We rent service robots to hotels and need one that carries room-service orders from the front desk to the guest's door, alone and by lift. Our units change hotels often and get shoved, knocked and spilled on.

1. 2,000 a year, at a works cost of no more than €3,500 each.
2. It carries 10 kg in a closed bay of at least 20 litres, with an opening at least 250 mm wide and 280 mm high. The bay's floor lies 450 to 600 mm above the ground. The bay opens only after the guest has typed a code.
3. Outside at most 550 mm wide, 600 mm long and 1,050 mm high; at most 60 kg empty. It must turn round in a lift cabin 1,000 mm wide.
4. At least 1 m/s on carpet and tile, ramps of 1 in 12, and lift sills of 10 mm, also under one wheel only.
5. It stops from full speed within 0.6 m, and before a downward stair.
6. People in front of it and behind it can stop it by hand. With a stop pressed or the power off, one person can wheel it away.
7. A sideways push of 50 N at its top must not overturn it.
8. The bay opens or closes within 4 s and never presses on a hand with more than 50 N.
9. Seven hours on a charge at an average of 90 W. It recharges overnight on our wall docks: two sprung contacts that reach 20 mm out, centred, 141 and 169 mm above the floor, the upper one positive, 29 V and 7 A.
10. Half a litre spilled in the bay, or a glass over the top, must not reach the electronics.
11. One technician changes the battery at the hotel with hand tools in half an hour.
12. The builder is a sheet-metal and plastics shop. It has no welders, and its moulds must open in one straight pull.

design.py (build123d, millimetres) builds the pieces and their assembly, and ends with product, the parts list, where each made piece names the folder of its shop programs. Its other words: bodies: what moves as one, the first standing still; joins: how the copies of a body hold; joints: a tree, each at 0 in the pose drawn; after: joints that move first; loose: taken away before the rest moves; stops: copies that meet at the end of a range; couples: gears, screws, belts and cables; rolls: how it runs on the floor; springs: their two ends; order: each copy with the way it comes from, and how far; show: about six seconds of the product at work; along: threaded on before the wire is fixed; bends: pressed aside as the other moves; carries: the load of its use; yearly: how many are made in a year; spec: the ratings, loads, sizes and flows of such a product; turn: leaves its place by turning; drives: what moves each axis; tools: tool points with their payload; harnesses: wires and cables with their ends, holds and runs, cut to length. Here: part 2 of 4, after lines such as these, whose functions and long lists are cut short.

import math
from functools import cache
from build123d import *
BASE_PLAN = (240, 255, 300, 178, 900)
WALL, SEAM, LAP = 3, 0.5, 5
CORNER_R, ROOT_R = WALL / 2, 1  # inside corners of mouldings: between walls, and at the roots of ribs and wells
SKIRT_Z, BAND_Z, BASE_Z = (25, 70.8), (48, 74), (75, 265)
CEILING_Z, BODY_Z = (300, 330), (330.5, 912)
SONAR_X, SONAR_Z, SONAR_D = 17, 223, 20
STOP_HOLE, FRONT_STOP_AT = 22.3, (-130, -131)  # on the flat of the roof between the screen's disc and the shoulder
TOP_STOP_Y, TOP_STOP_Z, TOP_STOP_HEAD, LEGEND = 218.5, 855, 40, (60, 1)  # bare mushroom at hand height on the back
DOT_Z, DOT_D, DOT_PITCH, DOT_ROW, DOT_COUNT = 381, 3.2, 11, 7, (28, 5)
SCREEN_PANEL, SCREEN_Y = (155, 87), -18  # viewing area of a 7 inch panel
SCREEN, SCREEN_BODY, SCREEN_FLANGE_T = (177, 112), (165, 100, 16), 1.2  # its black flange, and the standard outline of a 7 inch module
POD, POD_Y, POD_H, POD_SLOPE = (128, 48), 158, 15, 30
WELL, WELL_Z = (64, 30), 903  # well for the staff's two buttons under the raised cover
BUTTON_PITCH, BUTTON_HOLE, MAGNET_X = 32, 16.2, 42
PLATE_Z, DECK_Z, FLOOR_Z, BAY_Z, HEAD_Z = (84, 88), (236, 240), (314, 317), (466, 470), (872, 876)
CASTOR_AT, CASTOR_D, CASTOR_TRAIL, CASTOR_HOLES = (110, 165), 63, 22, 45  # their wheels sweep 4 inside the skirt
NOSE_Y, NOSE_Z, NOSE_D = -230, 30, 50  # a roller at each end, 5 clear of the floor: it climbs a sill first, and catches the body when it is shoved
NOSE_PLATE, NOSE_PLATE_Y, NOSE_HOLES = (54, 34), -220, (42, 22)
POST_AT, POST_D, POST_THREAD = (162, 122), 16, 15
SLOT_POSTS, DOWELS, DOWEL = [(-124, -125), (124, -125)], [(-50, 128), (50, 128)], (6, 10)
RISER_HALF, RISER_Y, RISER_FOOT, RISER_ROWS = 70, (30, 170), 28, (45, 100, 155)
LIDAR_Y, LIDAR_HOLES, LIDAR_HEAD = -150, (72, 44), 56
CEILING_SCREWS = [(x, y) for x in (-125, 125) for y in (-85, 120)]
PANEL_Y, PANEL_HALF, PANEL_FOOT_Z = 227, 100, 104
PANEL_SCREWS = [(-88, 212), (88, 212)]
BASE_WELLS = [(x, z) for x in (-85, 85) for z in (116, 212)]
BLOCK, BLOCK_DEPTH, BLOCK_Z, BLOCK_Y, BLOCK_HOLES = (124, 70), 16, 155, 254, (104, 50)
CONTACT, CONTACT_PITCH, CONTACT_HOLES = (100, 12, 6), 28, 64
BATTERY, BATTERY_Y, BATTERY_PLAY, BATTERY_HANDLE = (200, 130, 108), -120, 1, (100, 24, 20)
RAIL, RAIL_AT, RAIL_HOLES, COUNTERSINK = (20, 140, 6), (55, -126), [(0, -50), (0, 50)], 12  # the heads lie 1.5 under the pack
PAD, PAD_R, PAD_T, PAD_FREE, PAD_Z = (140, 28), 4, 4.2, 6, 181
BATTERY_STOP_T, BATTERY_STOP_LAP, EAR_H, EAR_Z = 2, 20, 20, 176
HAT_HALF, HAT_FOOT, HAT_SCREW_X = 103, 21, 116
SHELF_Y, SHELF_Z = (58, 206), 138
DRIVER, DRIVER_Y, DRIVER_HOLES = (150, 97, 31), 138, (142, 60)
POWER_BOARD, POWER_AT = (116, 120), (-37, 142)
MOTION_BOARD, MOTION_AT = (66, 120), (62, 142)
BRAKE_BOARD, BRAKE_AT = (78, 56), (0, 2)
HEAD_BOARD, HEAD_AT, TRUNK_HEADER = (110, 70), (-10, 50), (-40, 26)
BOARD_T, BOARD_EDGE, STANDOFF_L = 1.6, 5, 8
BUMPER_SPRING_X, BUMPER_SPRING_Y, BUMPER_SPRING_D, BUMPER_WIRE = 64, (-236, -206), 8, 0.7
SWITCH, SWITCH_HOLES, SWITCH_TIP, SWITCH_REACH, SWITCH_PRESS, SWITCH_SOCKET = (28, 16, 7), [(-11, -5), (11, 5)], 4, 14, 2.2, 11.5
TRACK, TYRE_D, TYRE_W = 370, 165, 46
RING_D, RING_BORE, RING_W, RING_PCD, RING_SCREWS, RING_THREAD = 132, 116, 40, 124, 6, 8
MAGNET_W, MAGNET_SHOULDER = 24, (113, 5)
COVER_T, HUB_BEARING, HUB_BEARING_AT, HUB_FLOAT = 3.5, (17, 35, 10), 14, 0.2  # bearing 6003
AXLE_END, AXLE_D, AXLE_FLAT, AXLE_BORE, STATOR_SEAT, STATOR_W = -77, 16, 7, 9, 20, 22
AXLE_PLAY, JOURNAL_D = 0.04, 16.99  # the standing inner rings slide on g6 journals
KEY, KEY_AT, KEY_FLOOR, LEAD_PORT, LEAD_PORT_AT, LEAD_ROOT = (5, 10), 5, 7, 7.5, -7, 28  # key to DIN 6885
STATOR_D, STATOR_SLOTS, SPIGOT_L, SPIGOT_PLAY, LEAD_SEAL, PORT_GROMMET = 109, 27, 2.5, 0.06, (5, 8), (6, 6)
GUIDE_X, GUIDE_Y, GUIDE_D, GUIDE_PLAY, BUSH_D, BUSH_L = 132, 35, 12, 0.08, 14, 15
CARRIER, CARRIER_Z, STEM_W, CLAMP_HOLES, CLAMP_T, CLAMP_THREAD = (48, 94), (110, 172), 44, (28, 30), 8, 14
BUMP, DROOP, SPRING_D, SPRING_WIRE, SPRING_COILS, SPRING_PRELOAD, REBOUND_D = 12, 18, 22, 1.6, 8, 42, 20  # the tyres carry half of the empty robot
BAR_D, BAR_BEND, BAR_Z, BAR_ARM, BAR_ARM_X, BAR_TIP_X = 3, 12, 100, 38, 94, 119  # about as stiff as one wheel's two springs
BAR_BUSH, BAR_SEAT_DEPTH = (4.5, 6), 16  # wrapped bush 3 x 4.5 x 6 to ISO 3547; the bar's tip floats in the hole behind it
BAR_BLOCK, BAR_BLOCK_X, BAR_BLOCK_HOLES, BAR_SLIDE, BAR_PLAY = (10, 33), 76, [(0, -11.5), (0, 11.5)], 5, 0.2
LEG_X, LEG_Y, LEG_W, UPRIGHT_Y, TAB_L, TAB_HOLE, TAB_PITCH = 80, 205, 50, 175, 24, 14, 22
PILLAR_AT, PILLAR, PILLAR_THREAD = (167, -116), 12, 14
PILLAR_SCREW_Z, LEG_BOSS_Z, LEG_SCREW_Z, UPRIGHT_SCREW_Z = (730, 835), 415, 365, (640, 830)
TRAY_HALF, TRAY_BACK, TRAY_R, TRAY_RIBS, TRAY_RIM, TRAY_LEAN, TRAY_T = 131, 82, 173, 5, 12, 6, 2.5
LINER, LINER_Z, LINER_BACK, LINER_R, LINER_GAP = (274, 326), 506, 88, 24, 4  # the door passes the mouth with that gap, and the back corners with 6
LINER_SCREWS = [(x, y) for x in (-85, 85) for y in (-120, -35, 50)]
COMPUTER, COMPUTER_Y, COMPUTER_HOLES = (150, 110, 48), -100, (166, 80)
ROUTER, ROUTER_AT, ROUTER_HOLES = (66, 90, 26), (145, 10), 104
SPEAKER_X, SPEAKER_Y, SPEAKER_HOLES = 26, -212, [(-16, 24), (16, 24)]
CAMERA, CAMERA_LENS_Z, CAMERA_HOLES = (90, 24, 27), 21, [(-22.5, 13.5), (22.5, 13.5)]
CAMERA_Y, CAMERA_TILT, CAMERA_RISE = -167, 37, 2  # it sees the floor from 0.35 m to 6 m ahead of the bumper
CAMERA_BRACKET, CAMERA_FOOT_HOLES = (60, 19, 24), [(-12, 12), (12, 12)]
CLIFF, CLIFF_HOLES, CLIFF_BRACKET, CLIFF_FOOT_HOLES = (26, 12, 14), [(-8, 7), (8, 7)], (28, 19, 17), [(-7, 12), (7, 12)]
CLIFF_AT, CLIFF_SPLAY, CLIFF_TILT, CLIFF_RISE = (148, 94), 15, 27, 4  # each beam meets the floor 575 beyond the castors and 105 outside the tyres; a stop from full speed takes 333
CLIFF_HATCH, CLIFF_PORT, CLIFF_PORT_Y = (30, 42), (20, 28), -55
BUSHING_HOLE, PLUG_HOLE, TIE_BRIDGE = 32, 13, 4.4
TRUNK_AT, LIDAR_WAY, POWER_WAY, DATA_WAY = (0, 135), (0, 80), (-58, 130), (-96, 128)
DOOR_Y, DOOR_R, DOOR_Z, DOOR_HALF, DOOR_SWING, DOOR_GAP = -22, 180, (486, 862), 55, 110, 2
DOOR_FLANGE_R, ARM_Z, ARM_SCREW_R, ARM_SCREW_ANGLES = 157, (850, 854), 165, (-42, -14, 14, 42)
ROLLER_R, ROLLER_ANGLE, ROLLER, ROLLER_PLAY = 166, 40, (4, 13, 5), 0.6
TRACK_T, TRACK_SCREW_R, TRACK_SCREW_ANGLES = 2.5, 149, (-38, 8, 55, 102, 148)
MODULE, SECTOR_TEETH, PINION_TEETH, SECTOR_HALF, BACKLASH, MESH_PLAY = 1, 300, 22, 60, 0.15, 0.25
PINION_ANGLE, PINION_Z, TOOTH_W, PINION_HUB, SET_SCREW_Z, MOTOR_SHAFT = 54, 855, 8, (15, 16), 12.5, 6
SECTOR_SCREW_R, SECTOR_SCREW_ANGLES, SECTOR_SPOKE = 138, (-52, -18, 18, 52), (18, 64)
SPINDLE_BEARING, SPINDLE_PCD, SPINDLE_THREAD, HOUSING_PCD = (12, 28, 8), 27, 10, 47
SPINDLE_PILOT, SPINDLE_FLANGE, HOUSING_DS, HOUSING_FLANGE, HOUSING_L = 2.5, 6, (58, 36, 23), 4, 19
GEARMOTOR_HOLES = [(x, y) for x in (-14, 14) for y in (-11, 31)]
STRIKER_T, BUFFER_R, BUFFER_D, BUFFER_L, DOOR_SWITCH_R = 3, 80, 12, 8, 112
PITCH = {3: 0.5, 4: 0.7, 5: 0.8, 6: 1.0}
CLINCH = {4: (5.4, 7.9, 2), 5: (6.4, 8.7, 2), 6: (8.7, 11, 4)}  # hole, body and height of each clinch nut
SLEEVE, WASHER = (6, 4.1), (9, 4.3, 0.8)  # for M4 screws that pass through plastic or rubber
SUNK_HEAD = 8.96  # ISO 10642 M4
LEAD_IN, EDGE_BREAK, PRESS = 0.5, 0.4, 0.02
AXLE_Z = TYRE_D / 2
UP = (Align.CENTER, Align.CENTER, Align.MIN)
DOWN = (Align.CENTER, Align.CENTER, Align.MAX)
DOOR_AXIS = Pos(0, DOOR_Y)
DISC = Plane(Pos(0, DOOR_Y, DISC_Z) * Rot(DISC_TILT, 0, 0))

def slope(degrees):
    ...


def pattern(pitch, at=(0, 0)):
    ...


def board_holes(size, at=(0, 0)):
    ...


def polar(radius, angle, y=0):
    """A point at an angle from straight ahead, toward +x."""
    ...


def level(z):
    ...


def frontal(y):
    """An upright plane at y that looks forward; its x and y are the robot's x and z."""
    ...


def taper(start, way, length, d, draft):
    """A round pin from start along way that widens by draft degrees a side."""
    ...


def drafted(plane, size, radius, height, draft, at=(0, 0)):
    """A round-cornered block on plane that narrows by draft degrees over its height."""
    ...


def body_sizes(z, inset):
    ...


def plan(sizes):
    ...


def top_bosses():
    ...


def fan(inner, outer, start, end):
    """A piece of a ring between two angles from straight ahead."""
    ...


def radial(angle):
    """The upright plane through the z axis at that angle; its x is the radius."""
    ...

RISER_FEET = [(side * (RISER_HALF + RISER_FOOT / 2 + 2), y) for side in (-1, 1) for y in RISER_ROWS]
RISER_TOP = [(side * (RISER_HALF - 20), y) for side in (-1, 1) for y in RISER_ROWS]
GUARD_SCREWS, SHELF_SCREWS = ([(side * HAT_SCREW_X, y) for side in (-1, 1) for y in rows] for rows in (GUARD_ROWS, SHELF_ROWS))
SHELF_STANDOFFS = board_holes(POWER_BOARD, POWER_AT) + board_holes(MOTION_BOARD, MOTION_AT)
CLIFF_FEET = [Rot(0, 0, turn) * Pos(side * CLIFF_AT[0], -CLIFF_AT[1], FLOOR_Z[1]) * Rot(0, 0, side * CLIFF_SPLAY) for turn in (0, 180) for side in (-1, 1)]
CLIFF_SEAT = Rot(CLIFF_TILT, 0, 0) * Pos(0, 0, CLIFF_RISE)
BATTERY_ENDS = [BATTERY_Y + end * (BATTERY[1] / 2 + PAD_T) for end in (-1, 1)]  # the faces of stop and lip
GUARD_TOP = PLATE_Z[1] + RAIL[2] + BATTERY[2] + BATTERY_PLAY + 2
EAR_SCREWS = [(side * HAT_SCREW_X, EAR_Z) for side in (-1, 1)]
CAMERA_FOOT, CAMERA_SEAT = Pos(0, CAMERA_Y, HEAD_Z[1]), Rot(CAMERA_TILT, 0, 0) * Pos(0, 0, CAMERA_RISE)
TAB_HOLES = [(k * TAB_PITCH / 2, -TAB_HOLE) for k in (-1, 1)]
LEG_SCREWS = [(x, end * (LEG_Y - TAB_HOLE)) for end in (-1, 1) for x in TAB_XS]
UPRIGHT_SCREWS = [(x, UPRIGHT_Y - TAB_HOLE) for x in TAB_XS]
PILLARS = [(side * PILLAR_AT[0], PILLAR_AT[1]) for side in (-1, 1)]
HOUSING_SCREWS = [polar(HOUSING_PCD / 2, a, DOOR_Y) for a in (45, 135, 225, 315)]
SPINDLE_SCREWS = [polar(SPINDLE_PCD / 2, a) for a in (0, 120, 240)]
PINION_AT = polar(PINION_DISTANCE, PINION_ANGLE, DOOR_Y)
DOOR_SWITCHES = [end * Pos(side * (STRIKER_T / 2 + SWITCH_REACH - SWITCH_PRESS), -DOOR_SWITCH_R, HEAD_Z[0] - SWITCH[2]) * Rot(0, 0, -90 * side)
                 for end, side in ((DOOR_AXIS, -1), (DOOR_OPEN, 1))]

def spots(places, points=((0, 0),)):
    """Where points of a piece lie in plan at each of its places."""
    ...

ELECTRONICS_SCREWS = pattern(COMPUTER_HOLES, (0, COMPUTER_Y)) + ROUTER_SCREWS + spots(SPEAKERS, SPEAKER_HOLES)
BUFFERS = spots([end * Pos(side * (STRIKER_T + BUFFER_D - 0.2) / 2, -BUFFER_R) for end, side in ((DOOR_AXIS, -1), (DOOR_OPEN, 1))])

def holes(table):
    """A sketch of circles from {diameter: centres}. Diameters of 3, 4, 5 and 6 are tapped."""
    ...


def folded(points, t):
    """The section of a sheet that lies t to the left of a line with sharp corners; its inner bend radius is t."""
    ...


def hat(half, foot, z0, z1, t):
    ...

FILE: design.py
def make_battery_stop():
    """An angle that lies on the guard's roof. Once the pack is home, its two screws squeeze the foam pads at both ends."""
    face, lap = BATTERY_ENDS[0], GUARD_TOP + 0.3
    with BuildPart() as stop:
        with BuildSketch(Plane.YZ):
            add(folded([(face, EAR_Z - EAR_H / 2), (face, lap), (face + BATTERY_STOP_LAP, lap)], BATTERY_STOP_T))
        extrude(amount=HAT_HALF + HAT_FOOT, both=True)
        extrude(frontal(face) * holes({4.8: EAR_SCREWS}), BATTERY_STOP_T, mode=Mode.SUBTRACT)
    return stop.part


def make_battery_rail():
    with BuildPart() as rail:
        Box(*RAIL, align=UP)
        with Locations([(x, y, RAIL[2]) for x, y in RAIL_HOLES]):
            CounterSinkHole(4.5 / 2, COUNTERSINK / 2, counter_sink_angle=90)
    return rail.part


def leaning_bracket(size, tilt, foot_holes, seat, seat_holes):
    width, foot, back = size
    with BuildPart() as bracket:
        with BuildSketch(Plane.YZ):
            add(folded([polar(back, 180 + tilt), (0, 0), (foot, 0)], 2))
        extrude(amount=width / 2, both=True)
        extrude(holes({4.5: foot_holes}), 2, mode=Mode.SUBTRACT)
        extrude(seat * (frontal(0) * holes({3.4: seat_holes})), -2, mode=Mode.SUBTRACT)
    return bracket.part


def make_camera_bracket():
    return leaning_bracket(CAMERA_BRACKET, CAMERA_TILT, CAMERA_FOOT_HOLES, CAMERA_SEAT, CAMERA_HOLES)


def make_cliff_bracket():
    return leaning_bracket(CLIFF_BRACKET, CLIFF_TILT, CLIFF_FOOT_HOLES, CLIFF_SEAT, CLIFF_HOLES)


def make_shelf():
    with BuildPart() as shelf:
        with BuildSketch(frontal(SHELF_Y[1])):
            add(hat(HAT_HALF, HAT_FOOT, PLATE_Z[1], SHELF_Z, 2))
        extrude(amount=SHELF_Y[1] - SHELF_Y[0])
        extrude(level(PLATE_Z[1]) * holes({4.5: SHELF_SCREWS, 4.2: SHELF_STANDOFFS}), SHELF_Z, mode=Mode.SUBTRACT)
    return shelf.part


def make_rear_panel():
    with BuildPart() as panel:
        with BuildSketch(Plane.YZ):
            add(folded([(PANEL_Y, PANEL_FOOT_Z), (PANEL_Y, DECK_Z[0]), (PANEL_Y - TAB_L, DECK_Z[0])], 3))
        extrude(amount=PANEL_HALF, both=True)
        with BuildSketch(frontal(PANEL_Y)):
            add(holes({CLINCH[4][0]: BASE_WELLS, 4.5: pattern(BLOCK_HOLES, (0, BLOCK_Z))}))
            with Locations((0, BLOCK_Z)):
                RectangleRounded(80, 50, 8)
        extrude(amount=3, mode=Mode.SUBTRACT)
        extrude(level(DECK_Z[0]) * holes({4.5: PANEL_SCREWS}), -3, mode=Mode.SUBTRACT)
    return panel.part


def make_riser():
    with BuildPart() as riser:
        with BuildSketch(frontal(RISER_Y[1])):
            add(hat(RISER_HALF, RISER_FOOT, DECK_Z[1], FLOOR_Z[0], 3))
        extrude(amount=RISER_Y[1] - RISER_Y[0])
        extrude(level(DECK_Z[1]) * holes({6.6: RISER_FEET, CLINCH[6][0]: RISER_TOP, DOWEL[0] - PRESS: DOWELS, BUSHING_HOLE + 6: [TRUNK_AT, LIDAR_WAY]}), 100, mode=Mode.SUBTRACT)
    return riser.part


def make_floor_plate():
    with BuildPart() as plate:
        with BuildSketch(level(FLOOR_Z[0])):
            add(plan(body_sizes(CEILING_Z[1], 8)))
            with Locations([foot * Pos(0, -2 - CLIFF_HATCH[1] / 2, -FLOOR_Z[1]) for foot in CLIFF_FEET]):
                RectangleRounded(*CLIFF_HATCH, 3, mode=Mode.SUBTRACT)
            add(holes({
                6.6: RISER_TOP + SLOT_POSTS,
                6.1: DOWELS,
                5.5: LEG_SCREWS,
                4.5: CEILING_SCREWS,
                4: spots(CLIFF_FEET, CLIFF_FOOT_HOLES),
                CLINCH[4][0]: ELECTRONICS_SCREWS,
                BUSHING_HOLE: [TRUNK_AT, LIDAR_WAY],
            }), mode=Mode.SUBTRACT)
        extrude(amount=FLOOR_Z[1] - FLOOR_Z[0])
    return plate.part


def make_bay_plate():
    with BuildPart() as plate:
        with BuildSketch(level(BAY_Z[0])):
            add(plan(body_sizes(BAY_Z[1], 5)))
            add(holes({
                5.5: LEG_SCREWS + UPRIGHT_SCREWS + PILLARS,
                4.5: LINER_SCREWS,
                4: [polar(TRACK_SCREW_R, a, DOOR_Y) for a in TRACK_SCREW_ANGLES],
                BUSHING_HOLE: [POWER_WAY, DATA_WAY],
            }), mode=Mode.SUBTRACT)
        extrude(amount=BAY_Z[1] - BAY_Z[0])
    return plate.part


def make_head_plate():
    with BuildPart() as plate:
        with BuildSketch(level(HEAD_Z[0])):
            add(plan(body_sizes(HEAD_Z[1], 8)))
            with Locations((0, CAMERA_Y - 1.5)):  # the camera dips through
                RectangleRounded(CAMERA[0] + 6, 60, 3, align=(Align.CENTER, Align.MAX), mode=Mode.SUBTRACT)
            add(holes({
                5.5: UPRIGHT_SCREWS + PILLARS,
                4.5: top_bosses() + spots([Pos(*PINION_AT)], GEARMOTOR_HOLES),
                4.2: board_holes(HEAD_BOARD, HEAD_AT),
                4: HOUSING_SCREWS + BUFFERS + spots([CAMERA_FOOT], CAMERA_FOOT_HOLES),
                3: spots(DOOR_SWITCHES, SWITCH_HOLES),
                12.2: [PINION_AT],
                PLUG_HOLE: spots(DOOR_SWITCHES, [(0, SWITCH_SOCKET)]),
                23: [(0, DOOR_Y)],
                BUSHING_HOLE: [POWER_WAY, DATA_WAY],
            }), mode=Mode.SUBTRACT)
        extrude(amount=HEAD_Z[1] - HEAD_Z[0])
    return plate.part


def make_leg():
    height = BAY_Z[0] - FLOOR_Z[1]
    with BuildPart() as leg:
        with BuildSketch(Plane.YZ):
            add(folded([(-TAB_L, 0), (0, 0), (0, height), (-TAB_L, height)], 3))
        extrude(amount=LEG_W / 2, both=True)
        extrude(holes({CLINCH[5][0]: TAB_HOLES}), height, mode=Mode.SUBTRACT)
        extrude(frontal(0) * holes({CLINCH[4][0]: [(0, LEG_SCREW_Z - FLOOR_Z[1])], 4.5: [(0, LEG_BOSS_Z - FLOOR_Z[1])]}), 3, mode=Mode.SUBTRACT)
    return leg.part


def make_upright():
    height, half = HEAD_Z[0] - BAY_Z[1], LEG_W / 2 + 3
    with BuildPart() as upright:
        with BuildSketch(Plane.YZ):
            add(folded([(-TAB_L, 0), (0, 0), (0, height), (-TAB_L, height)], 3))
        extrude(amount=half - 9, both=True)
        with BuildSketch(level(45)):
            add(folded([(half, -18), (half, 0), (-half, 0), (-half, -18)], 3))
        extrude(amount=height - 90)
        extrude(holes({CLINCH[5][0]: TAB_HOLES}), height, mode=Mode.SUBTRACT)
        extrude(frontal(0) * holes({CLINCH[4][0]: [(0, z - BAY_Z[1]) for z in UPRIGHT_SCREW_Z]}), 3, mode=Mode.SUBTRACT)
    return upright.part


def make_pillar():
    height = HEAD_Z[0] - BAY_Z[1]
    with BuildPart() as pillar:
        Box(PILLAR, PILLAR, height, align=UP)
        add([Plane((0, 0, z), z_dir=(0, 0, way)) * blind_thread(5, PILLAR_THREAD) for z, way in ((0, -1), (height, 1))], mode=Mode.SUBTRACT)
        extrude(frontal(0) * holes({4.5: [(0, z - BAY_Z[1]) for z in PILLAR_SCREW_Z]}), PILLAR, both=True, mode=Mode.SUBTRACT)
    return pillar.part


def make_axle_clamp():
    with BuildPart() as clamp:
        with BuildSketch():
            RectangleRounded(CARRIER[0], STEM_W + 3, 3)
            add(holes({6.4: pattern(CLAMP_HOLES)}), mode=Mode.SUBTRACT)
        extrude(amount=CLAMP_T)
    return clamp.part


def make_charging_contact():
    with BuildPart() as bar:
        with BuildSketch():
            SlotOverall(*CONTACT[:2])
            add(holes({4: [(side * CONTACT_HOLES / 2, 0) for side in (-1, 1)]}), mode=Mode.SUBTRACT)
        extrude(amount=CONTACT[2])
    return bar.part


def make_door_arm():
    with BuildSketch() as windows:
        for start in (-47, 13):
            add(fan(55, 120, start, start + 34))
        fillet(windows.vertices(), 8)
    with BuildPart() as arm:
        with BuildSketch() as outline:
            Circle(26)
            add(fan(20, SECTOR_SCREW_R + 8, -SECTOR_HALF, SECTOR_HALF))
            add(fan(100, ARM_SCREW_R + 6.5, -47, 47))
            fillet([v for v in outline.vertices() if Vector(v).length > 100], 3)
            add(windows.sketch, mode=Mode.SUBTRACT)
            add(holes({
                10.2: [(0, 0)],
                4.5: SPINDLE_SCREWS,
                4: [polar(ARM_SCREW_R, a) for a in ARM_SCREW_ANGLES] + [polar(SECTOR_SCREW_R, a) for a in SECTOR_SCREW_ANGLES],
            }), mode=Mode.SUBTRACT)
        extrude(amount=ARM_Z[1] - ARM_Z[0])
    return arm.part


def make_battery_pad():
    with BuildPart() as pad:
        with BuildSketch():
            RectangleRounded(*PAD, PAD_R)
        extrude(amount=PAD_FREE)
    return pad.part


def tube(outside, bore, length):
    with BuildPart() as ring:
        with BuildSketch():
            Circle(outside / 2)
            Circle(bore / 2, mode=Mode.SUBTRACT)
        extrude(amount=length)
    return ring.part


def make_rebound_ring():
    return tube(REBOUND_D, GUIDE_D, CARRIER_Z[0] - DROOP - PLATE_Z[1])


def make_bump_sleeve():
    return tube(SPRING_D - 2 * SPRING_WIRE - 1, GUIDE_D - 0.5, DECK_Z[0] - CARRIER_Z[1] - BUMP)


def make_door_buffer():
    return tube(BUFFER_D, SLEEVE[0], BUFFER_L)


def make_lead_seal():
    return tube(AXLE_BORE + 0.8, *LEAD_SEAL)


def make_port_grommet():
    return tube(LEAD_PORT - 0.04, *PORT_GROMMET)


def make_suspension_spring():
    return tube(SPRING_D, SPRING_D - 2 * SPRING_WIRE, DECK_Z[0] - CARRIER_Z[1])


def make_bumper_spring():
    return tube(BUMPER_SPRING_D, BUMPER_SPRING_D - 2 * BUMPER_WIRE, BUMPER_SPRING_Y[1] - BUMPER_SPRING_Y[0])


def make_anti_roll_bar():
    """It is soft enough for one wheel to take a sill while the other keeps its grip, and rights the body when a shove has lifted two castors."""
    half = [(BAR_TIP_X, 0), (BAR_ARM_X, 0), (BAR_ARM_X, -BAR_ARM)]
    with BuildPart() as bar:
        with BuildLine():
            FilletPolyline(*half, *((-x, y) for x, y in half[::-1]), radius=BAR_BEND)
        with BuildSketch(Plane.YZ.offset(BAR_TIP_X)):
            Circle(BAR_D / 2)
        sweep()
    return bar.part


# ======== Turned, milled and cast pieces


def turned(*profile):
    """A solid of revolution about z from (radius, z) points; a third number rounds that corner."""
    with BuildPart() as solid:
        with BuildSketch(Plane.XZ) as section:
            Polygon(*(p[:2] for p in profile), align=None)
            for r, z, blend in (p for p in profile if len(p) == 3):
                fillet(section.vertices().sort_by_distance((r, z))[0], blend)
        revolve(axis=Axis.Z)
    return solid.part


def blind_thread(size, length):
    """A tapped hole down from z = 0, drilled three pitches deeper."""
    core, deep = (size - PITCH[size]) / 2, length + 3 * PITCH[size]
    return turned((0, 0), (size / 2, 0), (size / 2, -length), (core, -length), (core, -deep), (0, -deep - core * slope(31)))


def post(d, length):
    with BuildPart() as bar:
        Cylinder(d / 2, length, align=UP)
        chamfer(bar.edges().filter_by(GeomType.CIRCLE), LEAD_IN)
        add([Plane((0, 0, z), z_dir=(0, 0, way)) * blind_thread(6, POST_THREAD) for z, way in ((0, -1), (length, 1))], mode=Mode.SUBTRACT)
    return bar.part


def make_base_post():
    return post(POST_D, DECK_Z[0] - PLATE_Z[1])


def make_slot_post():
    return post(POST_D, FLOOR_Z[0] - DECK_Z[1])


def make_guide():
    return post(GUIDE_D - GUIDE_PLAY, DECK_Z[0] - PLATE_Z[1])


def carrier_section(stock=0):
    """The section about the axle; with stock in the axle's seat, as it is extruded."""
    low, top = (z - AXLE_Z for z in CARRIER_Z)
    half, stem, foot = CARRIER[1] / 2, STEM_W / 2, 0.5 - AXLE_FLAT  # the clamp closes on the axle, not on the foot
    with BuildSketch() as section:
        Polygon((-stem, foot), (stem, foot), (stem, low), (half, low), (half, top), (-half, top), (-half, low), (-stem, low), align=None)
        fillet(section.vertices(), 1)
        with Locations((0, -10)):
            SlotCenterToCenter(20, AXLE_D - 2 * stock, rotation=90, mode=Mode.SUBTRACT)
        with Locations((0, (low + top) / 2 - 2)):
            RectangleRounded(36, top - low - 14, 5, mode=Mode.SUBTRACT)
    return section.sketch


def make_wheel_carrier():
    seat = BAR_BUSH[0] / 2
    with BuildPart() as carrier:
        with BuildSketch(Plane.YZ):
            add(carrier_section())
        extrude(amount=CARRIER[0] / 2, both=True)
        with GridLocations(0, 2 * GUIDE_Y, 1, 2):
            Hole(BUSH_D / 2)
        chamfer([e for e in carrier.edges().filter_by(GeomType.CIRCLE) if abs(e.radius - BUSH_D / 2) < 0.01], 0.3)
        add([Plane((x, y, 0.5 - AXLE_FLAT), z_dir=(0, 0, -1)) * blind_thread(6, CLAMP_THREAD) for x, y in pattern(CLAMP_HOLES)], mode=Mode.SUBTRACT)
        with Locations(Plane((-CARRIER[0] / 2, 0, BAR_Z - AXLE_Z), z_dir=(-1, 0, 0))):  # seat of the anti-roll bar's bush
            add(turned((0, 0), (seat, 0), (seat, -BAR_SEAT_DEPTH), (0, -BAR_SEAT_DEPTH - seat * slope(31))), mode=Mode.SUBTRACT)
    return carrier.part


def axle_steps():
    """Diameter and far end of each step, from the clamped end outward."""
    width = HUB_BEARING[2]
    return [(AXLE_D - AXLE_PLAY, -HUB_BEARING_AT - width - 2), (JOURNAL_D, -HUB_BEARING_AT), (22, -STATOR_W / 2), (STATOR_SEAT - AXLE_PLAY, HUB_BEARING_AT - HUB_FLOAT),
            (JOURNAL_D, HUB_BEARING_AT + width + 1)]


def stepped(start, steps):
    """The (radius, z) outline of a stepped shaft with a lead-in on every outer corner."""
    radii, ends, outline = [0, *(d / 2 for d, _ in steps), 0], [start, *(z for _, z in steps)], []
    for before, r, after, z0, z1 in zip(radii, radii[1:], radii[2:], ends, ends[1:]):
        rise = r - before
        outline += [(r - 0.4, z0), (r, z0 + 0.4)] if rise > 1 else [(r, z0 + max(rise, 0))]
        outline += [(r, z1 - 0.4), (r - 0.4, z1)] if r > after else [(r, z1)]
    return [(0, start), *outline, (0, ends[-1])]


def make_axle():
    bore, bore_end, port = AXLE_BORE / 2, LEAD_PORT_AT + 1, LEAD_PORT / 2
    with BuildPart() as axle:
        add(turned(*stepped(AXLE_END, axle_steps())))
        add(turned((0, AXLE_END), (bore, AXLE_END), (bore, bore_end), (0, bore_end + bore * slope(20))), mode=Mode.SUBTRACT)
        with Locations((AXLE_FLAT, 0, AXLE_END)):  # flat for the clamp
            Box(5, AXLE_D, CARRIER[0] + 0.5, align=(Align.MIN, Align.CENTER, Align.MIN), mode=Mode.SUBTRACT)
        with BuildSketch(Plane.YZ.offset(KEY_FLOOR)), Locations((0, KEY_AT)):
            SlotOverall(KEY[1], KEY[0], rotation=90)
        extrude(amount=5, mode=Mode.SUBTRACT)
        with Locations(Plane((0, 0, LEAD_PORT_AT), z_dir=(-1, 0, 0))):  # the leads enter here, opposite the key
            add(turned((0, STATOR_SEAT), (port, STATOR_SEAT), (port, 0), (0, -port * slope(31))), mode=Mode.SUBTRACT)
    return axle.part


RING_HOLES = [polar(RING_PCD / 2, k * 360 / RING_SCREWS) for k in range(RING_SCREWS)]


def make_rotor_ring():
    with BuildPart() as ring:
        with Locations((0, 0, -RING_W / 2)):
            add(tube(RING_D, RING_BORE, RING_W))
        chamfer(ring.edges().filter_by(GeomType.CIRCLE).group_by(SortBy.RADIUS)[0], LEAD_IN)
        with Locations((0, 0, -MAGNET_W / 2 - MAGNET_SHOULDER[1])):  # shoulder that sets the magnets over the stator
            add(tube(RING_PCD, *MAGNET_SHOULDER))
        add([Plane((x, y, way * RING_W / 2), z_dir=(0, 0, way)) * blind_thread(4, RING_THREAD) for x, y in RING_HOLES for way in (1, -1)], mode=Mode.SUBTRACT)
    return ring.part


def make_hub_cover(stock=0):
    """With stock: the casting, before seat, spigot and flange are cut."""
    seat, spigot, rim = (HUB_BEARING[1] - PRESS) / 2 - stock, (RING_BORE - SPIGOT_PLAY) / 2 + stock, RING_D / 2 - 0.5
    mouth = HUB_BEARING_AT - RING_W / 2
    floor = mouth + HUB_BEARING[2] - stock
    bore = [(seat - 0.4, floor), (seat + 0.15, mouth)] if stock else [(seat, floor), (seat, mouth + 0.3), (seat + 0.3, mouth)]
    with BuildPart() as cover:
        add(turned((rim, -stock), (rim - 0.2, COVER_T), (24, COVER_T, 1), (22, 6), (12.2, 6), (12, floor), *bore, (21, mouth), (21.4, 0.5, 0.5), (54.6, 0.5, 1), (55, -SPIGOT_L),
                   (spigot - stock / 4, -SPIGOT_L), (spigot, -stock)))
        if not stock:
            extrude(holes({4.3: RING_HOLES}), COVER_T, mode=Mode.SUBTRACT)
    return cover.part


def make_tyre():
    """Vulcanised onto the rotor ring."""
    with BuildPart() as tyre:
        with BuildSketch():
            Circle(TYRE_D / 2)
            Circle(RING_D / 2, mode=Mode.SUBTRACT)
        extrude(amount=TYRE_W / 2, both=True)
        fillet(tyre.edges().filter_by(GeomType.CIRCLE).group_by(SortBy.RADIUS)[-1], 5)
        with PolarLocations(RING_D / 2 + 7, 30):  # cushion holes
            Hole(3.5)
    return tyre.part


def spindle_steps():
    shoulder = HEAD_Z[1] - ARM_Z[1]
    return [(10, 0), (36, SPINDLE_FLANGE), (16, shoulder), (SPINDLE_BEARING[0], shoulder + 2 * SPINDLE_BEARING[2] - 0.3)]


def make_door_spindle():
    with BuildPart() as spindle:
        add(turned(*stepped(-SPINDLE_PILOT, spindle_steps())))
        with Locations((0, 0, spindle_steps()[-1][1])):
            add(blind_thread(5, SPINDLE_THREAD), mode=Mode.SUBTRACT)
        extrude(holes({4: SPINDLE_SCREWS}), SPINDLE_FLANGE, mode=Mode.SUBTRACT)
    return spindle.part


def make_bearing_housing():
    seat, deep = SPINDLE_BEARING[1] / 2, 2 * SPINDLE_BEARING[2]
    flange, barrel, lip = (d / 2 for d in HOUSING_DS)
    with BuildPart() as housing:
        add(turned((seat + LEAD_IN, 0), (flange, 0), (flange, HOUSING_FLANGE), (barrel, HOUSING_FLANGE), (barrel, HOUSING_L - LEAD_IN), (barrel - LEAD_IN, HOUSING_L),
                   (lip, HOUSING_L), (lip, deep), (seat, deep), (seat, LEAD_IN)))
        extrude(holes({4.5: [(x, y - DOOR_Y) for x, y in HOUSING_SCREWS]}), HOUSING_FLANGE, mode=Mode.SUBTRACT)
    return housing.part


def tooth_flanks(teeth, numbers):
    """For each tooth number, both involute flanks as three points each, counterclockwise; tooth 0 lies on +x."""
    pitch = MODULE * teeth / 2
    base, involute = pitch * math.cos(math.radians(20)), lambda a: math.tan(a) - a
    half = lambda r: (math.pi * MODULE / 2 - BACKLASH / 2) / (2 * pitch) + involute(math.radians(20)) - involute(math.acos(min(base / r, 1)))
    radii = (max(base, pitch - 1.25 * MODULE), pitch, pitch + MODULE)
    at = lambda r, a: (r * math.cos(a), r * math.sin(a))
    return [[at(r, 2 * math.pi * k / teeth + side * half(r)) for r in radii[::-side]] for k in numbers for side in (-1, 1)]


def make_door_pinion():
    flanks, root = tooth_flanks(PINION_TEETH, range(PINION_TEETH)), MODULE * (PINION_TEETH / 2 - 1.25)
    with BuildPart() as pinion:
        with BuildSketch():
            with BuildLine():
                for k, (flank, following) in enumerate(zip(flanks, flanks[1:] + flanks[:1])):
                    ThreePointArc(*flank)
                    Polyline(flank[-1], *(Vector(p).normalized() * root for p in (flank[-1], following[0]) if k % 2), following[0])
            make_face()
        extrude(amount=TOOTH_W + 1)
        Cylinder(PINION_HUB[0] / 2, PINION_HUB[1], align=UP)
        Hole(MOTOR_SHAFT / 2)
        extrude(frontal(0) * holes({3: [(0, SET_SCREW_Z)]}), PINION_HUB[0], mode=Mode.SUBTRACT)
    return pinion.part

def make_door_sector():
    ahead, count = -SECTOR_TEETH // 4, SECTOR_TEETH * SECTOR_HALF // 360
    flanks, rim = tooth_flanks(SECTOR_TEETH, range(ahead - count, ahead + count + 1)), MODULE * SECTOR_TEETH / 2 - 4
    end = SECTOR_HALF + 0.5
    with BuildPart() as sector:
        with BuildSketch():
            with BuildLine():
                add([Edge.make_three_point_arc(*flank) for flank in flanks] + [Edge.make_line(a[-1], b[0]) for a, b in zip(flanks, flanks[1:])])
                Line(flanks[-1][-1], polar(rim, end))
                ThreePointArc(polar(rim, end), polar(rim, 0), polar(rim, -end))
                Line(polar(rim, -end), flanks[0][0])
            make_face()
        extrude(amount=TOOTH_W)
        with BuildSketch():
            add(fan(SECTOR_SCREW_R - 8, rim + 1, -SECTOR_HALF, SECTOR_HALF))
            with Locations((0, -SECTOR_SPOKE[1])):
                RectangleRounded(SECTOR_SPOKE[0], SECTOR_SCREW_R - SECTOR_SPOKE[1], 4, align=(Align.CENTER, Align.MAX))
            add(holes({4.3: [polar(SECTOR_SCREW_R, a) for a in SECTOR_SCREW_ANGLES]}), mode=Mode.SUBTRACT)
        extrude(amount=WALL)
        add(drafted(level(WALL), (STRIKER_T, 52), 0.6, 13, 0.5, (0, -98)))  # striker for switches and buffers
        fillet(sector.edges(Select.LAST).group_by(Axis.Z)[0], ROOT_R)
    return sector.part


# ======== Hidden mouldings


def make_bar_block():
    """Half a bearing of the anti-roll bar, which slides back in the groove as its arms swing."""
    height = BAR_Z - PLATE_Z[1]
    with BuildPart() as block:
        add(drafted(Plane.XY, BAR_BLOCK, 4, height, 0.6))
        add(drafted(level(height), (4.6, 12), 1, BAR_D / 2 + WALL - height, 1), mode=Mode.SUBTRACT)
        add([taper((x, y, 0), (0, 0, 1), height, 4.3, 0.6) for x, y in BAR_BLOCK_HOLES], mode=Mode.SUBTRACT)
        with BuildSketch(Plane.YZ):
            SlotCenterToCenter(BAR_SLIDE, BAR_D + BAR_PLAY)
        extrude(amount=BAR_BLOCK[0], both=True, mode=Mode.SUBTRACT)
    return block.part


def make_door_track():
    inner, outer = (ROLLER_R + side * (ROLLER[1] / 2 + ROLLER_PLAY) for side in (-1, 1))
    foot, t, high = TRACK_SCREW_R - 6, TRACK_T, 12.5
    with BuildPart() as track:
        with BuildSketch(radial(-ROLLER_ANGLE - 6)) as section:
            Polygon((foot, 0), (outer + t + 0.2, 0), (outer + t, high), (outer + 0.15, high), (outer, t), (inner, t), (inner - 0.15, high), (inner - t, high),
                    (inner - t - 0.15, t), (foot, t), align=None)
            fillet(section.vertices().group_by(Axis.Y)[1].sort_by(Axis.X)[1:], t / 2)
        revolve(axis=Axis.Z, revolution_arc=DOOR_SWING + 2 * ROLLER_ANGLE + 12)
        extrude(holes({4.8: [polar(TRACK_SCREW_R, a) for a in TRACK_SCREW_ANGLES]}), t, mode=Mode.SUBTRACT)
    return track.part


LINER_PLACE = Pos(0, LINER_BACK, LINER_Z) * Rot(-1, 0, 0)  # tipped by its draft, so that its floor is level


def liner_form(inset):
    with BuildPart() as form:
        add(drafted(frontal(-inset), [s - 2 * inset + 2 * inset * slope(1) for s in LINER], LINER_R - inset, 340, -1, (0, LINER[1] / 2)))
        fillet(form.edges().group_by(Axis.Y)[-1], 20 - inset)
    return form.part


def liner_trim(radius):
    """What lies in front of the liner's mouth, which follows the door."""
    ahead = Solid.make_box(500, 300, 500, Plane((-250, -300 - 90, LINER_Z - 80))) - Solid.make_cylinder(radius, 1000)
    return LINER_PLACE.inverse() * DOOR_AXIS * ahead


def make_bay_liner(drilled=True):
    with BuildPart() as liner:
        add(liner_form(0))
        add(liner_form(WALL), mode=Mode.SUBTRACT)
        add(liner_trim(DOOR_R - WALL - LINER_GAP), mode=Mode.SUBTRACT)
        if drilled:
            extrude(LINER_PLACE.inverse() * Pos(0, 0, LINER_Z - 1) * holes({4.5: LINER_SCREWS}), WALL + 2, mode=Mode.SUBTRACT)
    return liner.part


def tray_form(inset, above=0):
    """A dish that follows the liner's walls and the door."""
    with BuildPart() as form:
        for rise in (inset, TRAY_RIM + above):
            less = TRAY_LEAN * (1 - rise / TRAY_RIM) + 1.1 * inset
            with BuildSketch(level(TRAY_RIBS + rise)) as outline:
                with Locations((0, DOOR_Y)):
                    Circle(TRAY_R - less)
                    Rectangle(2 * (TRAY_HALF - less), 2 * TRAY_R, align=(Align.CENTER, Align.MAX), mode=Mode.INTERSECT)
                    Rectangle(2 * (TRAY_HALF - less), TRAY_BACK - DOOR_Y - less, align=(Align.CENTER, Align.MIN))
                fillet(outline.vertices(), 22 - less)
        loft(ruled=True)
    return form.part


def make_drip_tray():
    """It covers the bay's floor, holds 0.6 litres, and lifts out to be washed."""
    with BuildPart() as tray:
        add(tray_form(0))
        add(tray_form(TRAY_T, above=1), mode=Mode.SUBTRACT)
        for x in range(-105, 106, 35):  # runners
            front, back = DOOR_Y - math.sqrt((TRAY_R - 12) ** 2 - x**2), TRAY_BACK - 18
            add(drafted(level(TRAY_RIBS), (1.6, back - front), 0.5, -TRAY_RIBS, 1, (x, (front + back) / 2)))
        for x, y in LINER_SCREWS:  # sockets over the liner's screw heads keep it from sliding
            add(taper((x, y, TRAY_RIBS), (0, 0, -1), TRAY_RIBS, 12, -1))
            add(taper((x, y, TRAY_RIBS), (0, 0, -1), TRAY_RIBS, 8.5, 1), mode=Mode.SUBTRACT)
    return tray.part


CONTACT_SCREWS = pattern((CONTACT_HOLES, CONTACT_PITCH))


def make_contact_block():
    """Its face lies on z = 0, and its bosses reach down to the rear panel."""
    reach = BLOCK_Y - PANEL_Y
    with BuildPart() as block:
        add(drafted(level(-BLOCK_DEPTH), BLOCK, 8, BLOCK_DEPTH, 1.5))
        add(drafted(level(-BLOCK_DEPTH), [s - 5 for s in BLOCK], 5.5, BLOCK_DEPTH - WALL, 1.5), mode=Mode.SUBTRACT)
        fillet(block.edges().group_by(Axis.Z)[-2], CORNER_R)
        for x, y in pattern(BLOCK_HOLES):
            add(taper((x, y, -reach), (0, 0, 1), reach - WALL, 8.4, 0.6))
            add(taper((x, y, -reach), (0, 0, 1), reach - WALL, 3.35, -0.5), mode=Mode.SUBTRACT)
        extrude(holes({SLEEVE[0] + 0.4: CONTACT_SCREWS}), -WALL, mode=Mode.SUBTRACT)
    return block.part


# ======== Circuit boards, bare


def board(size):
    with BuildPart() as laminate:
        with BuildSketch():
            Rectangle(*size)
            add(holes({3.2: board_holes(size)}), mode=Mode.SUBTRACT)
        extrude(amount=BOARD_T)
    return laminate.part


def make_power_board():
    return board(POWER_BOARD)


def make_motion_board():
    return board(MOTION_BOARD)


def make_brake_board():
    return board(BRAKE_BOARD)


def make_head_board():
    with BuildPart() as laminate:
        add(board(HEAD_BOARD))
        with Locations(TRUNK_HEADER), Locations((2.15, 4.32), (9.85, 4.32)):  # pegs of a Micro-Fit 43045-1000 header
            Hole(1.5)
    return laminate.part


# ======== Standard parts


def screw(d, length, *head):
    return turned((0, -length), (0.39 * d, -length), (d / 2, 0.12 * d - length), (d / 2, 0), *head, (0, head[-1][1]))


def socketed(solid, top, across, deep):
    with BuildPart() as part:
        add(solid)
        with BuildSketch(level(top)):
            RegularPolygon(across / 2, 6, major_radius=False)
        extrude(amount=-deep, mode=Mode.SUBTRACT)
    return part.part


def cap_screw(d, length):
    head, key = {4: (7, 3), 5: (8.5, 4), 6: (10, 5)}[d]
    return socketed(screw(d, length, (head / 2, 0), (head / 2, 0.9 * d), (0.45 * head, d)), d, key, 0.55 * d)


def button_screw(d, length):
    head, key = {3: (5.7, 2), 4: (7.6, 2.5), 5: (9.5, 3), 6: (10.5, 4)}[d]
    high = 0.55 * d
    return socketed(screw(d, length, (head / 2, 0), (head / 2, 0.15 * high), (0.45 * head, 0.4 * high), (0.6 * key, high)), high, key, 0.6 * high)


def countersunk_screw(length):
    return socketed(turned((0, -length), (1.6, -length), (2, 0.4 - length), (2, 2 - SUNK_HEAD / 2), (SUNK_HEAD / 2, 0), (0, 0)), 0, 2.5, 1.5)


def tapping_screw(length):
    with BuildPart() as part:
        add(turned((0, -length), (0.4, -length), (2.1, 3.4 - length), (2.1, 0), (4, 0), (4, 2), (2.6, 3.5), (0, 3.5)))
        with BuildSketch(level(3.5)):
            Rectangle(4, 0.9)
            Rectangle(0.9, 4)
        extrude(amount=-1.9, mode=Mode.SUBTRACT)
    return part.part


def hexagon(across, bore, length):
    with BuildPart() as part:
        with BuildSketch():
            RegularPolygon(across / 2, 6, major_radius=False)
            Circle(bore / 2, mode=Mode.SUBTRACT)
        extrude(amount=length)
    return part.part


def clinch_nut(size):
    hole, body, high = CLINCH[size]
    return turned((size / 2, -0.9), (hole / 2, -0.9), (hole / 2, 0), (body / 2, 0), (body / 2, high), (size / 2, high))


def bearing_rings(bore, outside, width):
    parting = bore + 0.32 * (outside - bore)
    return tube(parting, bore, width), tube(outside, parting + 0.1, width)


# ======== Bought units, outside only


def cased(size, flange, screws, hole=4.5, t=2):
    """A box on a mounting flange."""
    with BuildPart() as unit:
        with BuildSketch():
            RectangleRounded(*size[:2], 3)
        extrude(amount=size[2])
        with BuildSketch():
            RectangleRounded(*flange, 3)
            add(holes({hole: screws}), mode=Mode.SUBTRACT)
        extrude(amount=t)
    return unit.part


def sockets(ports):
    """The mouths of sockets from {name: (plug, at, out)}; rows of pins lie level."""
    mouths = []
    for plug, at, out in ports.values():
        wide, high, deep = PLUG_SIZES[plug]
        face = Plane(at, x_dir=(0, 1, 0) if out[0] else (1, 0, 0), z_dir=out)
        mouth = Solid.make_box(wide, high, deep + 1, Plane((-wide / 2, -high / 2, -deep)))
        if plug == "XT60":
            mouth -= [Solid.make_cylinder(2.2, deep, Plane((x, 0, -deep - 0.5))) for x in (-3.6, 3.6)]
        mouths.append(face * mouth)
    return mouths


AHEAD, BACK, ABOVE, BELOW, LEFT, RIGHT = (0, -1, 0), (0, 1, 0), (0, 0, 1), (0, 0, -1), (1, 0, 0), (-1, 0, 0)
PLUG_SIZES = {"XT60": (16, 8.6, 8), "MR30": (12, 6, 6), "Micro-Fit 2x2": (7.2, 7.2, 6), "Micro-Fit 2x4": (13.2, 7.2, 6), "JST PH 2": (6.2, 4.8, 4.5), "JST PH 3": (8.2, 4.8, 4.5),
              "JST PH 4": (10.2, 4.8, 4.5), "JST PH 6": (14.2, 4.8, 4.5), "JST XH 2": (7.6, 6, 5), "JST XH 4": (12.7, 6, 5), "USB-A": (12.5, 5, 12), "USB-C": (8.6, 2.8, 6.5), "RJ45": (12, 7, 13)}
BATTERY_PORTS = {"out": ("XT60", (-62, BATTERY[1] / 2, 60), BACK)}
DRIVER_PORTS = {name: (plug, (x, -DRIVER[1] / 2, 12), AHEAD) for name, plug, x in (
    ("right sensors", "Micro-Fit 2x4", -52), ("right phases", "MR30", -34), ("supply", "XT60", -10), ("bus", "JST XH 4", 14), ("left phases", "MR30", 34), ("left sensors", "Micro-Fit 2x4", 52))}
COMPUTER_PORTS = {name: (plug, (x, end[1] * COMPUTER[1] / 2, 22), end) for name, plug, x, end in (
    ("camera", "USB-A", -58, BACK), ("screen", "USB-A", -34, BACK), ("lidar", "USB-A", -6, BACK), ("supply", "Micro-Fit 2x2", 24, BACK), ("lan", "RJ45", 52, BACK),
    ("right speaker", "JST PH 2", -SPEAKER_X, AHEAD), ("left speaker", "JST PH 2", SPEAKER_X, AHEAD))}
ROUTER_PORTS = {"lan": ("RJ45", (-ROUTER[0] / 2, 15, 14), RIGHT), "supply": ("JST XH 2", (-ROUTER[0] / 2, 36, 14), RIGHT)}
LIDAR_PORTS = {"usb": ("USB-C", (0, 30, 8), BACK)}
CAMERA_PORTS = {"usb": ("USB-C", (-CAMERA[0] / 2, -9, 16.5), RIGHT)}
SCREEN_PORTS = {"usb": ("USB-C", (-SCREEN_BODY[0] / 2, -20, -11), RIGHT), "supply": ("JST PH 2", (SCREEN_BODY[0] / 2, -20, -11), LEFT)}
SPEAKER_PORTS = {"in": ("JST PH 2", (0, 15, 22), BACK)}
GEARMOTOR_PORTS = {"in": ("JST PH 6", (0, 102, 14), BACK)}
SWITCH_PORTS = {"in": ("JST PH 2", (0, SWITCH_SOCKET, SWITCH[2]), ABOVE)}
SONAR_PORTS = {"in": ("JST PH 3", (0, 0, -26), BELOW)}
CLIFF_PORTS = {"in": ("JST PH 3", (0, -CLIFF[1] / 2, CLIFF[2]), ABOVE)}
STOP_PORTS = {"in": ("JST PH 4", (0, 0, -28), BELOW)}
FRONT_STOP_PORTS = {"in": ("JST PH 4", (0, 10, -21), BACK)}  # at its side, since the head plate lies 8 below it
BUTTON_PORTS = {"in": ("JST PH 2", (0, -5, -15), AHEAD)}


def battery():
    with BuildPart() as pack:
        Box(*BATTERY, align=UP)
        fillet(pack.edges(), 5)
        with BuildSketch(level(BATTERY_HANDLE[2])), Locations((0, -BATTERY[1] / 2)):  # pull handle of webbing
            RectangleRounded(BATTERY_HANDLE[0], 2 * BATTERY_HANDLE[1], 16)
            RectangleRounded(BATTERY_HANDLE[0] - 4, 2 * BATTERY_HANDLE[1] - 4, 14, mode=Mode.SUBTRACT)
        extrude(amount=BATTERY_HANDLE[2])
        add(sockets(BATTERY_PORTS), mode=Mode.SUBTRACT)
    return pack.part


def finned(unit, size, ports):
    with BuildPart() as box:
        add(unit)
        with Locations((0, 0, size[2])), GridLocations(8, 0, int(size[0] / 8) - 1, 1):
            Box(5, size[1], 8, align=DOWN, mode=Mode.SUBTRACT)
        add(sockets(ports), mode=Mode.SUBTRACT)
    return box.part


def servo_driver():
    size = (DRIVER[0] - 20, *DRIVER[1:])
    return finned(cased(size, DRIVER[:2], pattern(DRIVER_HOLES)), size, DRIVER_PORTS)


def computer():
    return finned(cased(COMPUTER, (COMPUTER[0] + 30, COMPUTER[1] - 10), pattern(COMPUTER_HOLES)), COMPUTER, COMPUTER_PORTS)


def router():
    return cased(ROUTER, (30, ROUTER[1] + 28), [(0, end * ROUTER_HOLES / 2) for end in (-1, 1)]) - sockets(ROUTER_PORTS)


def lidar():
    with BuildPart() as scanner:
        add(cased((60, 60, 19), (82, 54), pattern(LIDAR_HOLES), 3.4))
        add(turned((0, 19), (LIDAR_HEAD / 2, 19), (LIDAR_HEAD / 2, 33), (LIDAR_HEAD / 2 - 1.5, 33), (LIDAR_HEAD / 2 - 3, 54), (LIDAR_HEAD / 2 - 6, 57), (0, 57)))
        add(sockets(LIDAR_PORTS), mode=Mode.SUBTRACT)
    return scanner.part


def depth_camera():
    """Its back, with the two threads, lies on y = 0."""
    with BuildPart() as camera:
        with BuildSketch(frontal(0)), Locations((0, CAMERA[2] / 2)):
            RectangleRounded(CAMERA[0], CAMERA[2], 5)
        extrude(amount=CAMERA[1])
        extrude(frontal(1 - CAMERA[1]) * holes({7: [(x, CAMERA_LENS_Z) for x in (-25, 0, 25)]}), 1, mode=Mode.SUBTRACT)
        extrude(frontal(0) * holes({3: CAMERA_HOLES}), 6, mode=Mode.SUBTRACT)
        add(sockets(CAMERA_PORTS), mode=Mode.SUBTRACT)
    return camera.part


def cliff_sensor():
    """Its back, with the two threads, lies on y = 0."""
    with BuildPart() as sensor:
        with BuildSketch(frontal(0)), Locations((0, CLIFF[2] / 2)):
            RectangleRounded(CLIFF[0], CLIFF[2], 2)
        extrude(amount=CLIFF[1])
        extrude(frontal(1 - CLIFF[1]) * holes({6.5: [(x, CLIFF[2] / 2) for x in (-4, 4)]}), 1, mode=Mode.SUBTRACT)
        extrude(frontal(0) * holes({3: CLIFF_HOLES}), 6, mode=Mode.SUBTRACT)
        add(sockets(CLIFF_PORTS), mode=Mode.SUBTRACT)
    return sensor.part


def touchscreen():
    with BuildPart() as screen:
        with BuildSketch():
            RectangleRounded(*SCREEN, 4)
        extrude(amount=-SCREEN_FLANGE_T)
        with BuildSketch():
            RectangleRounded(*SCREEN_BODY[:2], 2)
        extrude(amount=-SCREEN_BODY[2])
        add([touch_panel(), *sockets(SCREEN_PORTS)], mode=Mode.SUBTRACT)
    return screen.part


def touch_panel():
    with BuildPart() as panel:
        Box(*SCREEN_PANEL, 4, align=DOWN)
    return panel.part


def speaker():
    with BuildPart() as box:
        Box(48, 30, 90, align=UP)
        fillet(box.edges().filter_by(Axis.Y).group_by(Axis.Z)[-1], 8)
        with BuildSketch():
            with Locations((0, 20)):
                RectangleRounded(46, 22, 3)
            add(holes({4.5: SPEAKER_HOLES}), mode=Mode.SUBTRACT)
        extrude(amount=2)
        add(taper((0, -10, DOT_Z - FLOOR_Z[1]), AHEAD, 5, 14, 69), mode=Mode.SUBTRACT)
        add(sockets(SPEAKER_PORTS), mode=Mode.SUBTRACT)
    return box.part


def gearmotor():
    with BuildPart() as motor:
        with BuildSketch(), Locations((0, 10)):
            RectangleRounded(38, 54, 4)
        extrude(amount=26)
        add(Solid.make_cylinder(13, 66, Plane((0, 36, 14), z_dir=BACK)))
        Cylinder(6, 3, align=DOWN)
        with Locations((0, 0, -3)):
            Cylinder(MOTOR_SHAFT / 2 + 0.02, 23.1, align=UP, mode=Mode.SUBTRACT)
        extrude(holes({4: GEARMOTOR_HOLES}), 8, mode=Mode.SUBTRACT)
        add(sockets(GEARMOTOR_PORTS), mode=Mode.SUBTRACT)
    return motor.part


def gearmotor_shaft():
    with BuildPart() as shaft:
        Cylinder(MOTOR_SHAFT / 2 - 0.01, 40)
        with Locations((0, 0.5 - MOTOR_SHAFT / 2, -20)):
            Box(MOTOR_SHAFT, 1, 15, align=(Align.CENTER, Align.MAX, Align.MIN), mode=Mode.SUBTRACT)
    return shaft.part


def microswitch():
    with BuildPart() as switch:
        with BuildSketch():
            RectangleRounded(*SWITCH[:2], 1.5)
            with Locations((0, SWITCH_SOCKET - 1)):
                Rectangle(9, 9)
            add(holes({3.2: SWITCH_HOLES}), mode=Mode.SUBTRACT)
        extrude(amount=SWITCH[2])
        add(sockets(SWITCH_PORTS), mode=Mode.SUBTRACT)
    return switch.part


def switch_lever(pressed=0):
    face, tip = -SWITCH[1] / 2, 0.3 + pressed - SWITCH_REACH
    line = [(-12, face), (-10, face), (SWITCH_TIP - 1, tip), (SWITCH_TIP + 1, tip)]
    with BuildPart() as lever:
        with BuildSketch(level(1)):
            Polygon(*line[::-1], *((x, y - 0.3) for x, y in line), align=None)
        extrude(amount=4)
    return lever.part


def sonar():
    """The bead on its rubber sleeve springs out behind the shell."""
    rim = SONAR_D / 2
    return turned((0, -26), (8.4, -26), (8.4, -5.5), (9.1, -2.9), (8.5, -2.9), (8.5, 0), (rim, 0), (rim - 0.5, 1.6), (7, 1.6), (7, 0.8), (0, 0.8)) - sockets(SONAR_PORTS)


def mushroom(d, low, high):
    with BuildPart() as cap:
        with Locations((0, 0, low)):
            Cylinder(d / 2, high - low, align=UP)
        fillet(cap.edges().group_by(Axis.Z)[-1], 3)
    return cap.part


def top_stop(ports=STOP_PORTS):
    with BuildPart() as stop:
        add(turned((0, -28), (10, -28), (10, -14), (11, -14), (11, 0), (15, 0), (14, 8), (10, 8), (10, 14), (0, 14)))
        add(mushroom(TOP_STOP_HEAD, 14, 25))
        add(sockets(ports), mode=Mode.SUBTRACT)
    return stop.part


def panel_button():
    with BuildPart() as button:
        add(turned((0, -10), (8, -10), (8, 0), (9.5, 0), (9, 1.8), (6.5, 1.8), (6.5, 2.6), (0, 2.6)))
        Box(12, 10, 19, align=DOWN)
        add(sockets(BUTTON_PORTS), mode=Mode.SUBTRACT)
    return button.part


def castor_plate():
    with BuildPart() as plate:
        with BuildSketch(level(PLATE_Z[0])):
            RectangleRounded(CASTOR_HOLES + 14, CASTOR_HOLES + 14, 6)
            add(holes({6.6: pattern((CASTOR_HOLES, CASTOR_HOLES))}), mode=Mode.SUBTRACT)
        extrude(amount=-4)
        add(turned((0, 80), (21, 80), (21, 76), (6, 76), (6, 67.9), (9, 67.9), (9, 66), (0, 66)))
    return plate.part


def fork_legs(top, span, axle, inside, t=2.5):
    """Two legs from a line at z = top down to an axle at (y, z), with that axle."""
    with BuildPart() as legs:
        with BuildSketch(Plane.YZ.offset(inside / 2)):
            Polygon((span[0], top), (axle[0] - 8, axle[1]), (axle[0] + 8, axle[1]), (span[1], top), align=None)
            with Locations(axle):
                Circle(9)
        extrude(amount=t)
        mirror(about=Plane.YZ)
        with Locations((0, *axle)):
            Cylinder(4, inside + 2 * t + 3, rotation=(0, 90, 0))
    return legs.part


def castor_fork():
    with BuildPart() as fork:
        with Locations((0, 0, 68)):
            add(tube(44, 12.1, 7.98))
        add(fork_legs(69, (-14, 15), (CASTOR_TRAIL, CASTOR_D / 2), 24.4))
    return fork.part


def idler(d, width):
    with BuildPart() as wheel:
        Cylinder(d / 2, width)
        fillet(wheel.edges().filter_by(GeomType.CIRCLE), 5)
        Hole(4.04)
    return wheel.part


def nose_bracket():
    with BuildPart() as bracket:
        with BuildSketch(level(PLATE_Z[0])):
            with Locations((0, NOSE_PLATE_Y)):
                RectangleRounded(*NOSE_PLATE, 4)
            add(holes({4.5: pattern(NOSE_HOLES, (0, NOSE_PLATE_Y))}), mode=Mode.SUBTRACT)
        extrude(amount=-4)
        add(fork_legs(PLATE_Z[0] - 3, (NOSE_PLATE_Y - 11, NOSE_PLATE_Y + 13), (NOSE_Y, NOSE_Z), 22.4))
    return bracket.part


def stator():
    with BuildPart() as stack:
        with BuildSketch():
            Circle(STATOR_D / 2)
            Circle(STATOR_SEAT / 2, mode=Mode.SUBTRACT)
            with PolarLocations(STATOR_D / 2, STATOR_SLOTS, 180 / STATOR_SLOTS):
                Rectangle(36, 2, mode=Mode.SUBTRACT)
            with Locations((KEY_FLOOR + KEY[0] / 2 + 0.3, 0)):
                Rectangle(KEY[0], KEY[0] + 0.04, mode=Mode.SUBTRACT)
        extrude(amount=STATOR_W / 2, both=True)
        with PolarLocations(44, STATOR_SLOTS):  # coils
            Box(15, 6, STATOR_W + 8)
        with Locations((-LEAD_ROOT / 2, 0, -STATOR_W / 2)):  # way of the leads to the axle
            Box(LEAD_ROOT, 8, 8, align=UP, mode=Mode.SUBTRACT)
    return stack.part


def hall_board():
    """Its notch lets the leads lie along the axle, and be drawn through, while the stator slides on."""
    with BuildPart() as ring:
        add(tube(68, 26, BOARD_T))
        with Locations((-LEAD_ROOT / 2, 0)):
            Box(LEAD_ROOT, 8, BOARD_T, align=UP, mode=Mode.SUBTRACT)
    return ring.part


def magnet_ring():
    with BuildPart() as ring:
        with BuildSketch():
            Circle(RING_BORE / 2 - 0.03)
            Circle(STATOR_D / 2 + 0.5, mode=Mode.SUBTRACT)
            with PolarLocations(STATOR_D / 2 + 1, 30):
                Rectangle(3, 1, mode=Mode.SUBTRACT)
        extrude(amount=MAGNET_W / 2, both=True)
    return ring.part


def parallel_key():
    with BuildPart() as key:
        with BuildSketch(Plane.YZ.offset(KEY_FLOOR)), Locations((0, KEY_AT)):
            SlotOverall(KEY[1], KEY[0], rotation=90)
        extrude(amount=KEY[0])
    return key.part


def cable_bushing(plate):
    r, barb = BUSHING_HOLE / 2, -plate - 0.1
    return turned((r - 1.5, barb - 2.5), (r - 1, barb - 3), (r - 0.4, barb - 3), (r + 0.4, barb), (r - 0.05, barb), (r - 0.05, 0), (r + 2, 0), (r + 2, 1.5), (r - 0.5, 1.5), (r - 1.5, 0.5))


def tie_mount():
    with BuildPart() as mount:
        Box(18, 18, 1.2, align=UP)
        Box(5, 10, TIE_BRIDGE, align=UP)
        with Locations((0, 0, 1.2)):
            Box(5, 5, 1.8, align=UP, mode=Mode.SUBTRACT)
    return mount.part


# ======== Places

SIDES = {"left": Rot(0, 0, 0), "right": Rot(0, 0, 180)}
ENDS = {"front": Rot(0, 0, 0), "rear": Rot(0, 0, 180)}
HUBS = [side * Pos(TRACK / 2, 0, AXLE_Z) * Rot(0, 90, 0) for side in SIDES.values()]  # z outward, x down
CARRIERS = [side * Pos(GUIDE_X, 0, AXLE_Z) for side in SIDES.values()]
HUB_FACES = [hub * flip for hub in HUBS for flip in (Rot(180, 0, 0), Rot(0, 0, 0))]  # inner, outer
LEGS = [end * Pos(x, LEG_Y, FLOOR_Z[1]) for end in ENDS.values() for x in (-LEG_X, LEG_X)]  # rear pair first
UPRIGHTS = [Pos(x, UPRIGHT_Y, BAY_Z[1]) for x in (-LEG_X, LEG_X)]
ROLLERS = [DOOR_AXIS * Pos(*polar(ROLLER_R, a), DOOR_Z[0] - 3 - ROLLER[2]) for a in (-ROLLER_ANGLE, ROLLER_ANGLE)]
PINION = Pos(*PINION_AT, PINION_Z) * Rot(0, 0, PINION_ANGLE)
GEARMOTOR = Pos(*PINION_AT, HEAD_Z[1])
BATTERY_PLACE, DRIVER_PLACE = Pos(0, BATTERY_Y, PLATE_Z[1] + RAIL[2]), Pos(0, DRIVER_Y, PLATE_Z[1])
COMPUTER_PLACE, ROUTER_PLACE = Pos(0, COMPUTER_Y, FLOOR_Z[1]), Pos(*ROUTER_AT, FLOOR_Z[1])
LIDAR_PLACE, CAMERA_PLACE, SCREEN_PLACE = Pos(0, LIDAR_Y, DECK_Z[0]), CAMERA_FOOT * CAMERA_SEAT, DISC.location * Pos(0, SCREEN_Y)
STOP_PLACE = Pos(*FRONT_STOP_AT, BODY_Z[1])
SONARS = [Pos(x, 1.4 - BASE_PLAN[1], SONAR_Z) * Rot(90, 0, 0) for x in (-SONAR_X, SONAR_X)]
TOP_STOP_PLACE = Pos(0, TOP_STOP_Y + LEGEND[1], TOP_STOP_Z) * Rot(-90, 0, 0)
BUTTONS = [Pos(k * BUTTON_PITCH / 2, POD_Y, WELL_Z) for k in (-1, 1)]  # power, release
BLOCK_PLACE = Pos(0, BLOCK_Y, BLOCK_Z) * Rot(-90, 0, 0)
BOARD_Z, HEAD_BOARD_Z, BRAKE_BOARD_Z = (z + STANDOFF_L for z in (SHELF_Z - 2, HEAD_Z[0], PLATE_Z[0]))
BUMPER_SPRINGS = [end * Pos(x, BUMPER_SPRING_Y[0], BAND_Z[1] + BUMPER_SPRING_D / 2 + 0.3) * Rot(-90, 0, 0) for end in ENDS.values() for x in (-BUMPER_SPRING_X, BUMPER_SPRING_X)]
BUSHINGS = {
    "Cable bushing": [("Deck-1", Pos(*TRUNK_AT, DECK_Z[1])), *((on, Pos(*at, z[1])) for on, z in (("Bay plate-1", BAY_Z), ("Head plate-1", HEAD_Z)) for at in (POWER_WAY, DATA_WAY))],
    "Short cable bushing": [("Floor plate-1", Pos(*at, FLOOR_Z[1])) for at in (TRUNK_AT, LIDAR_WAY)],
}
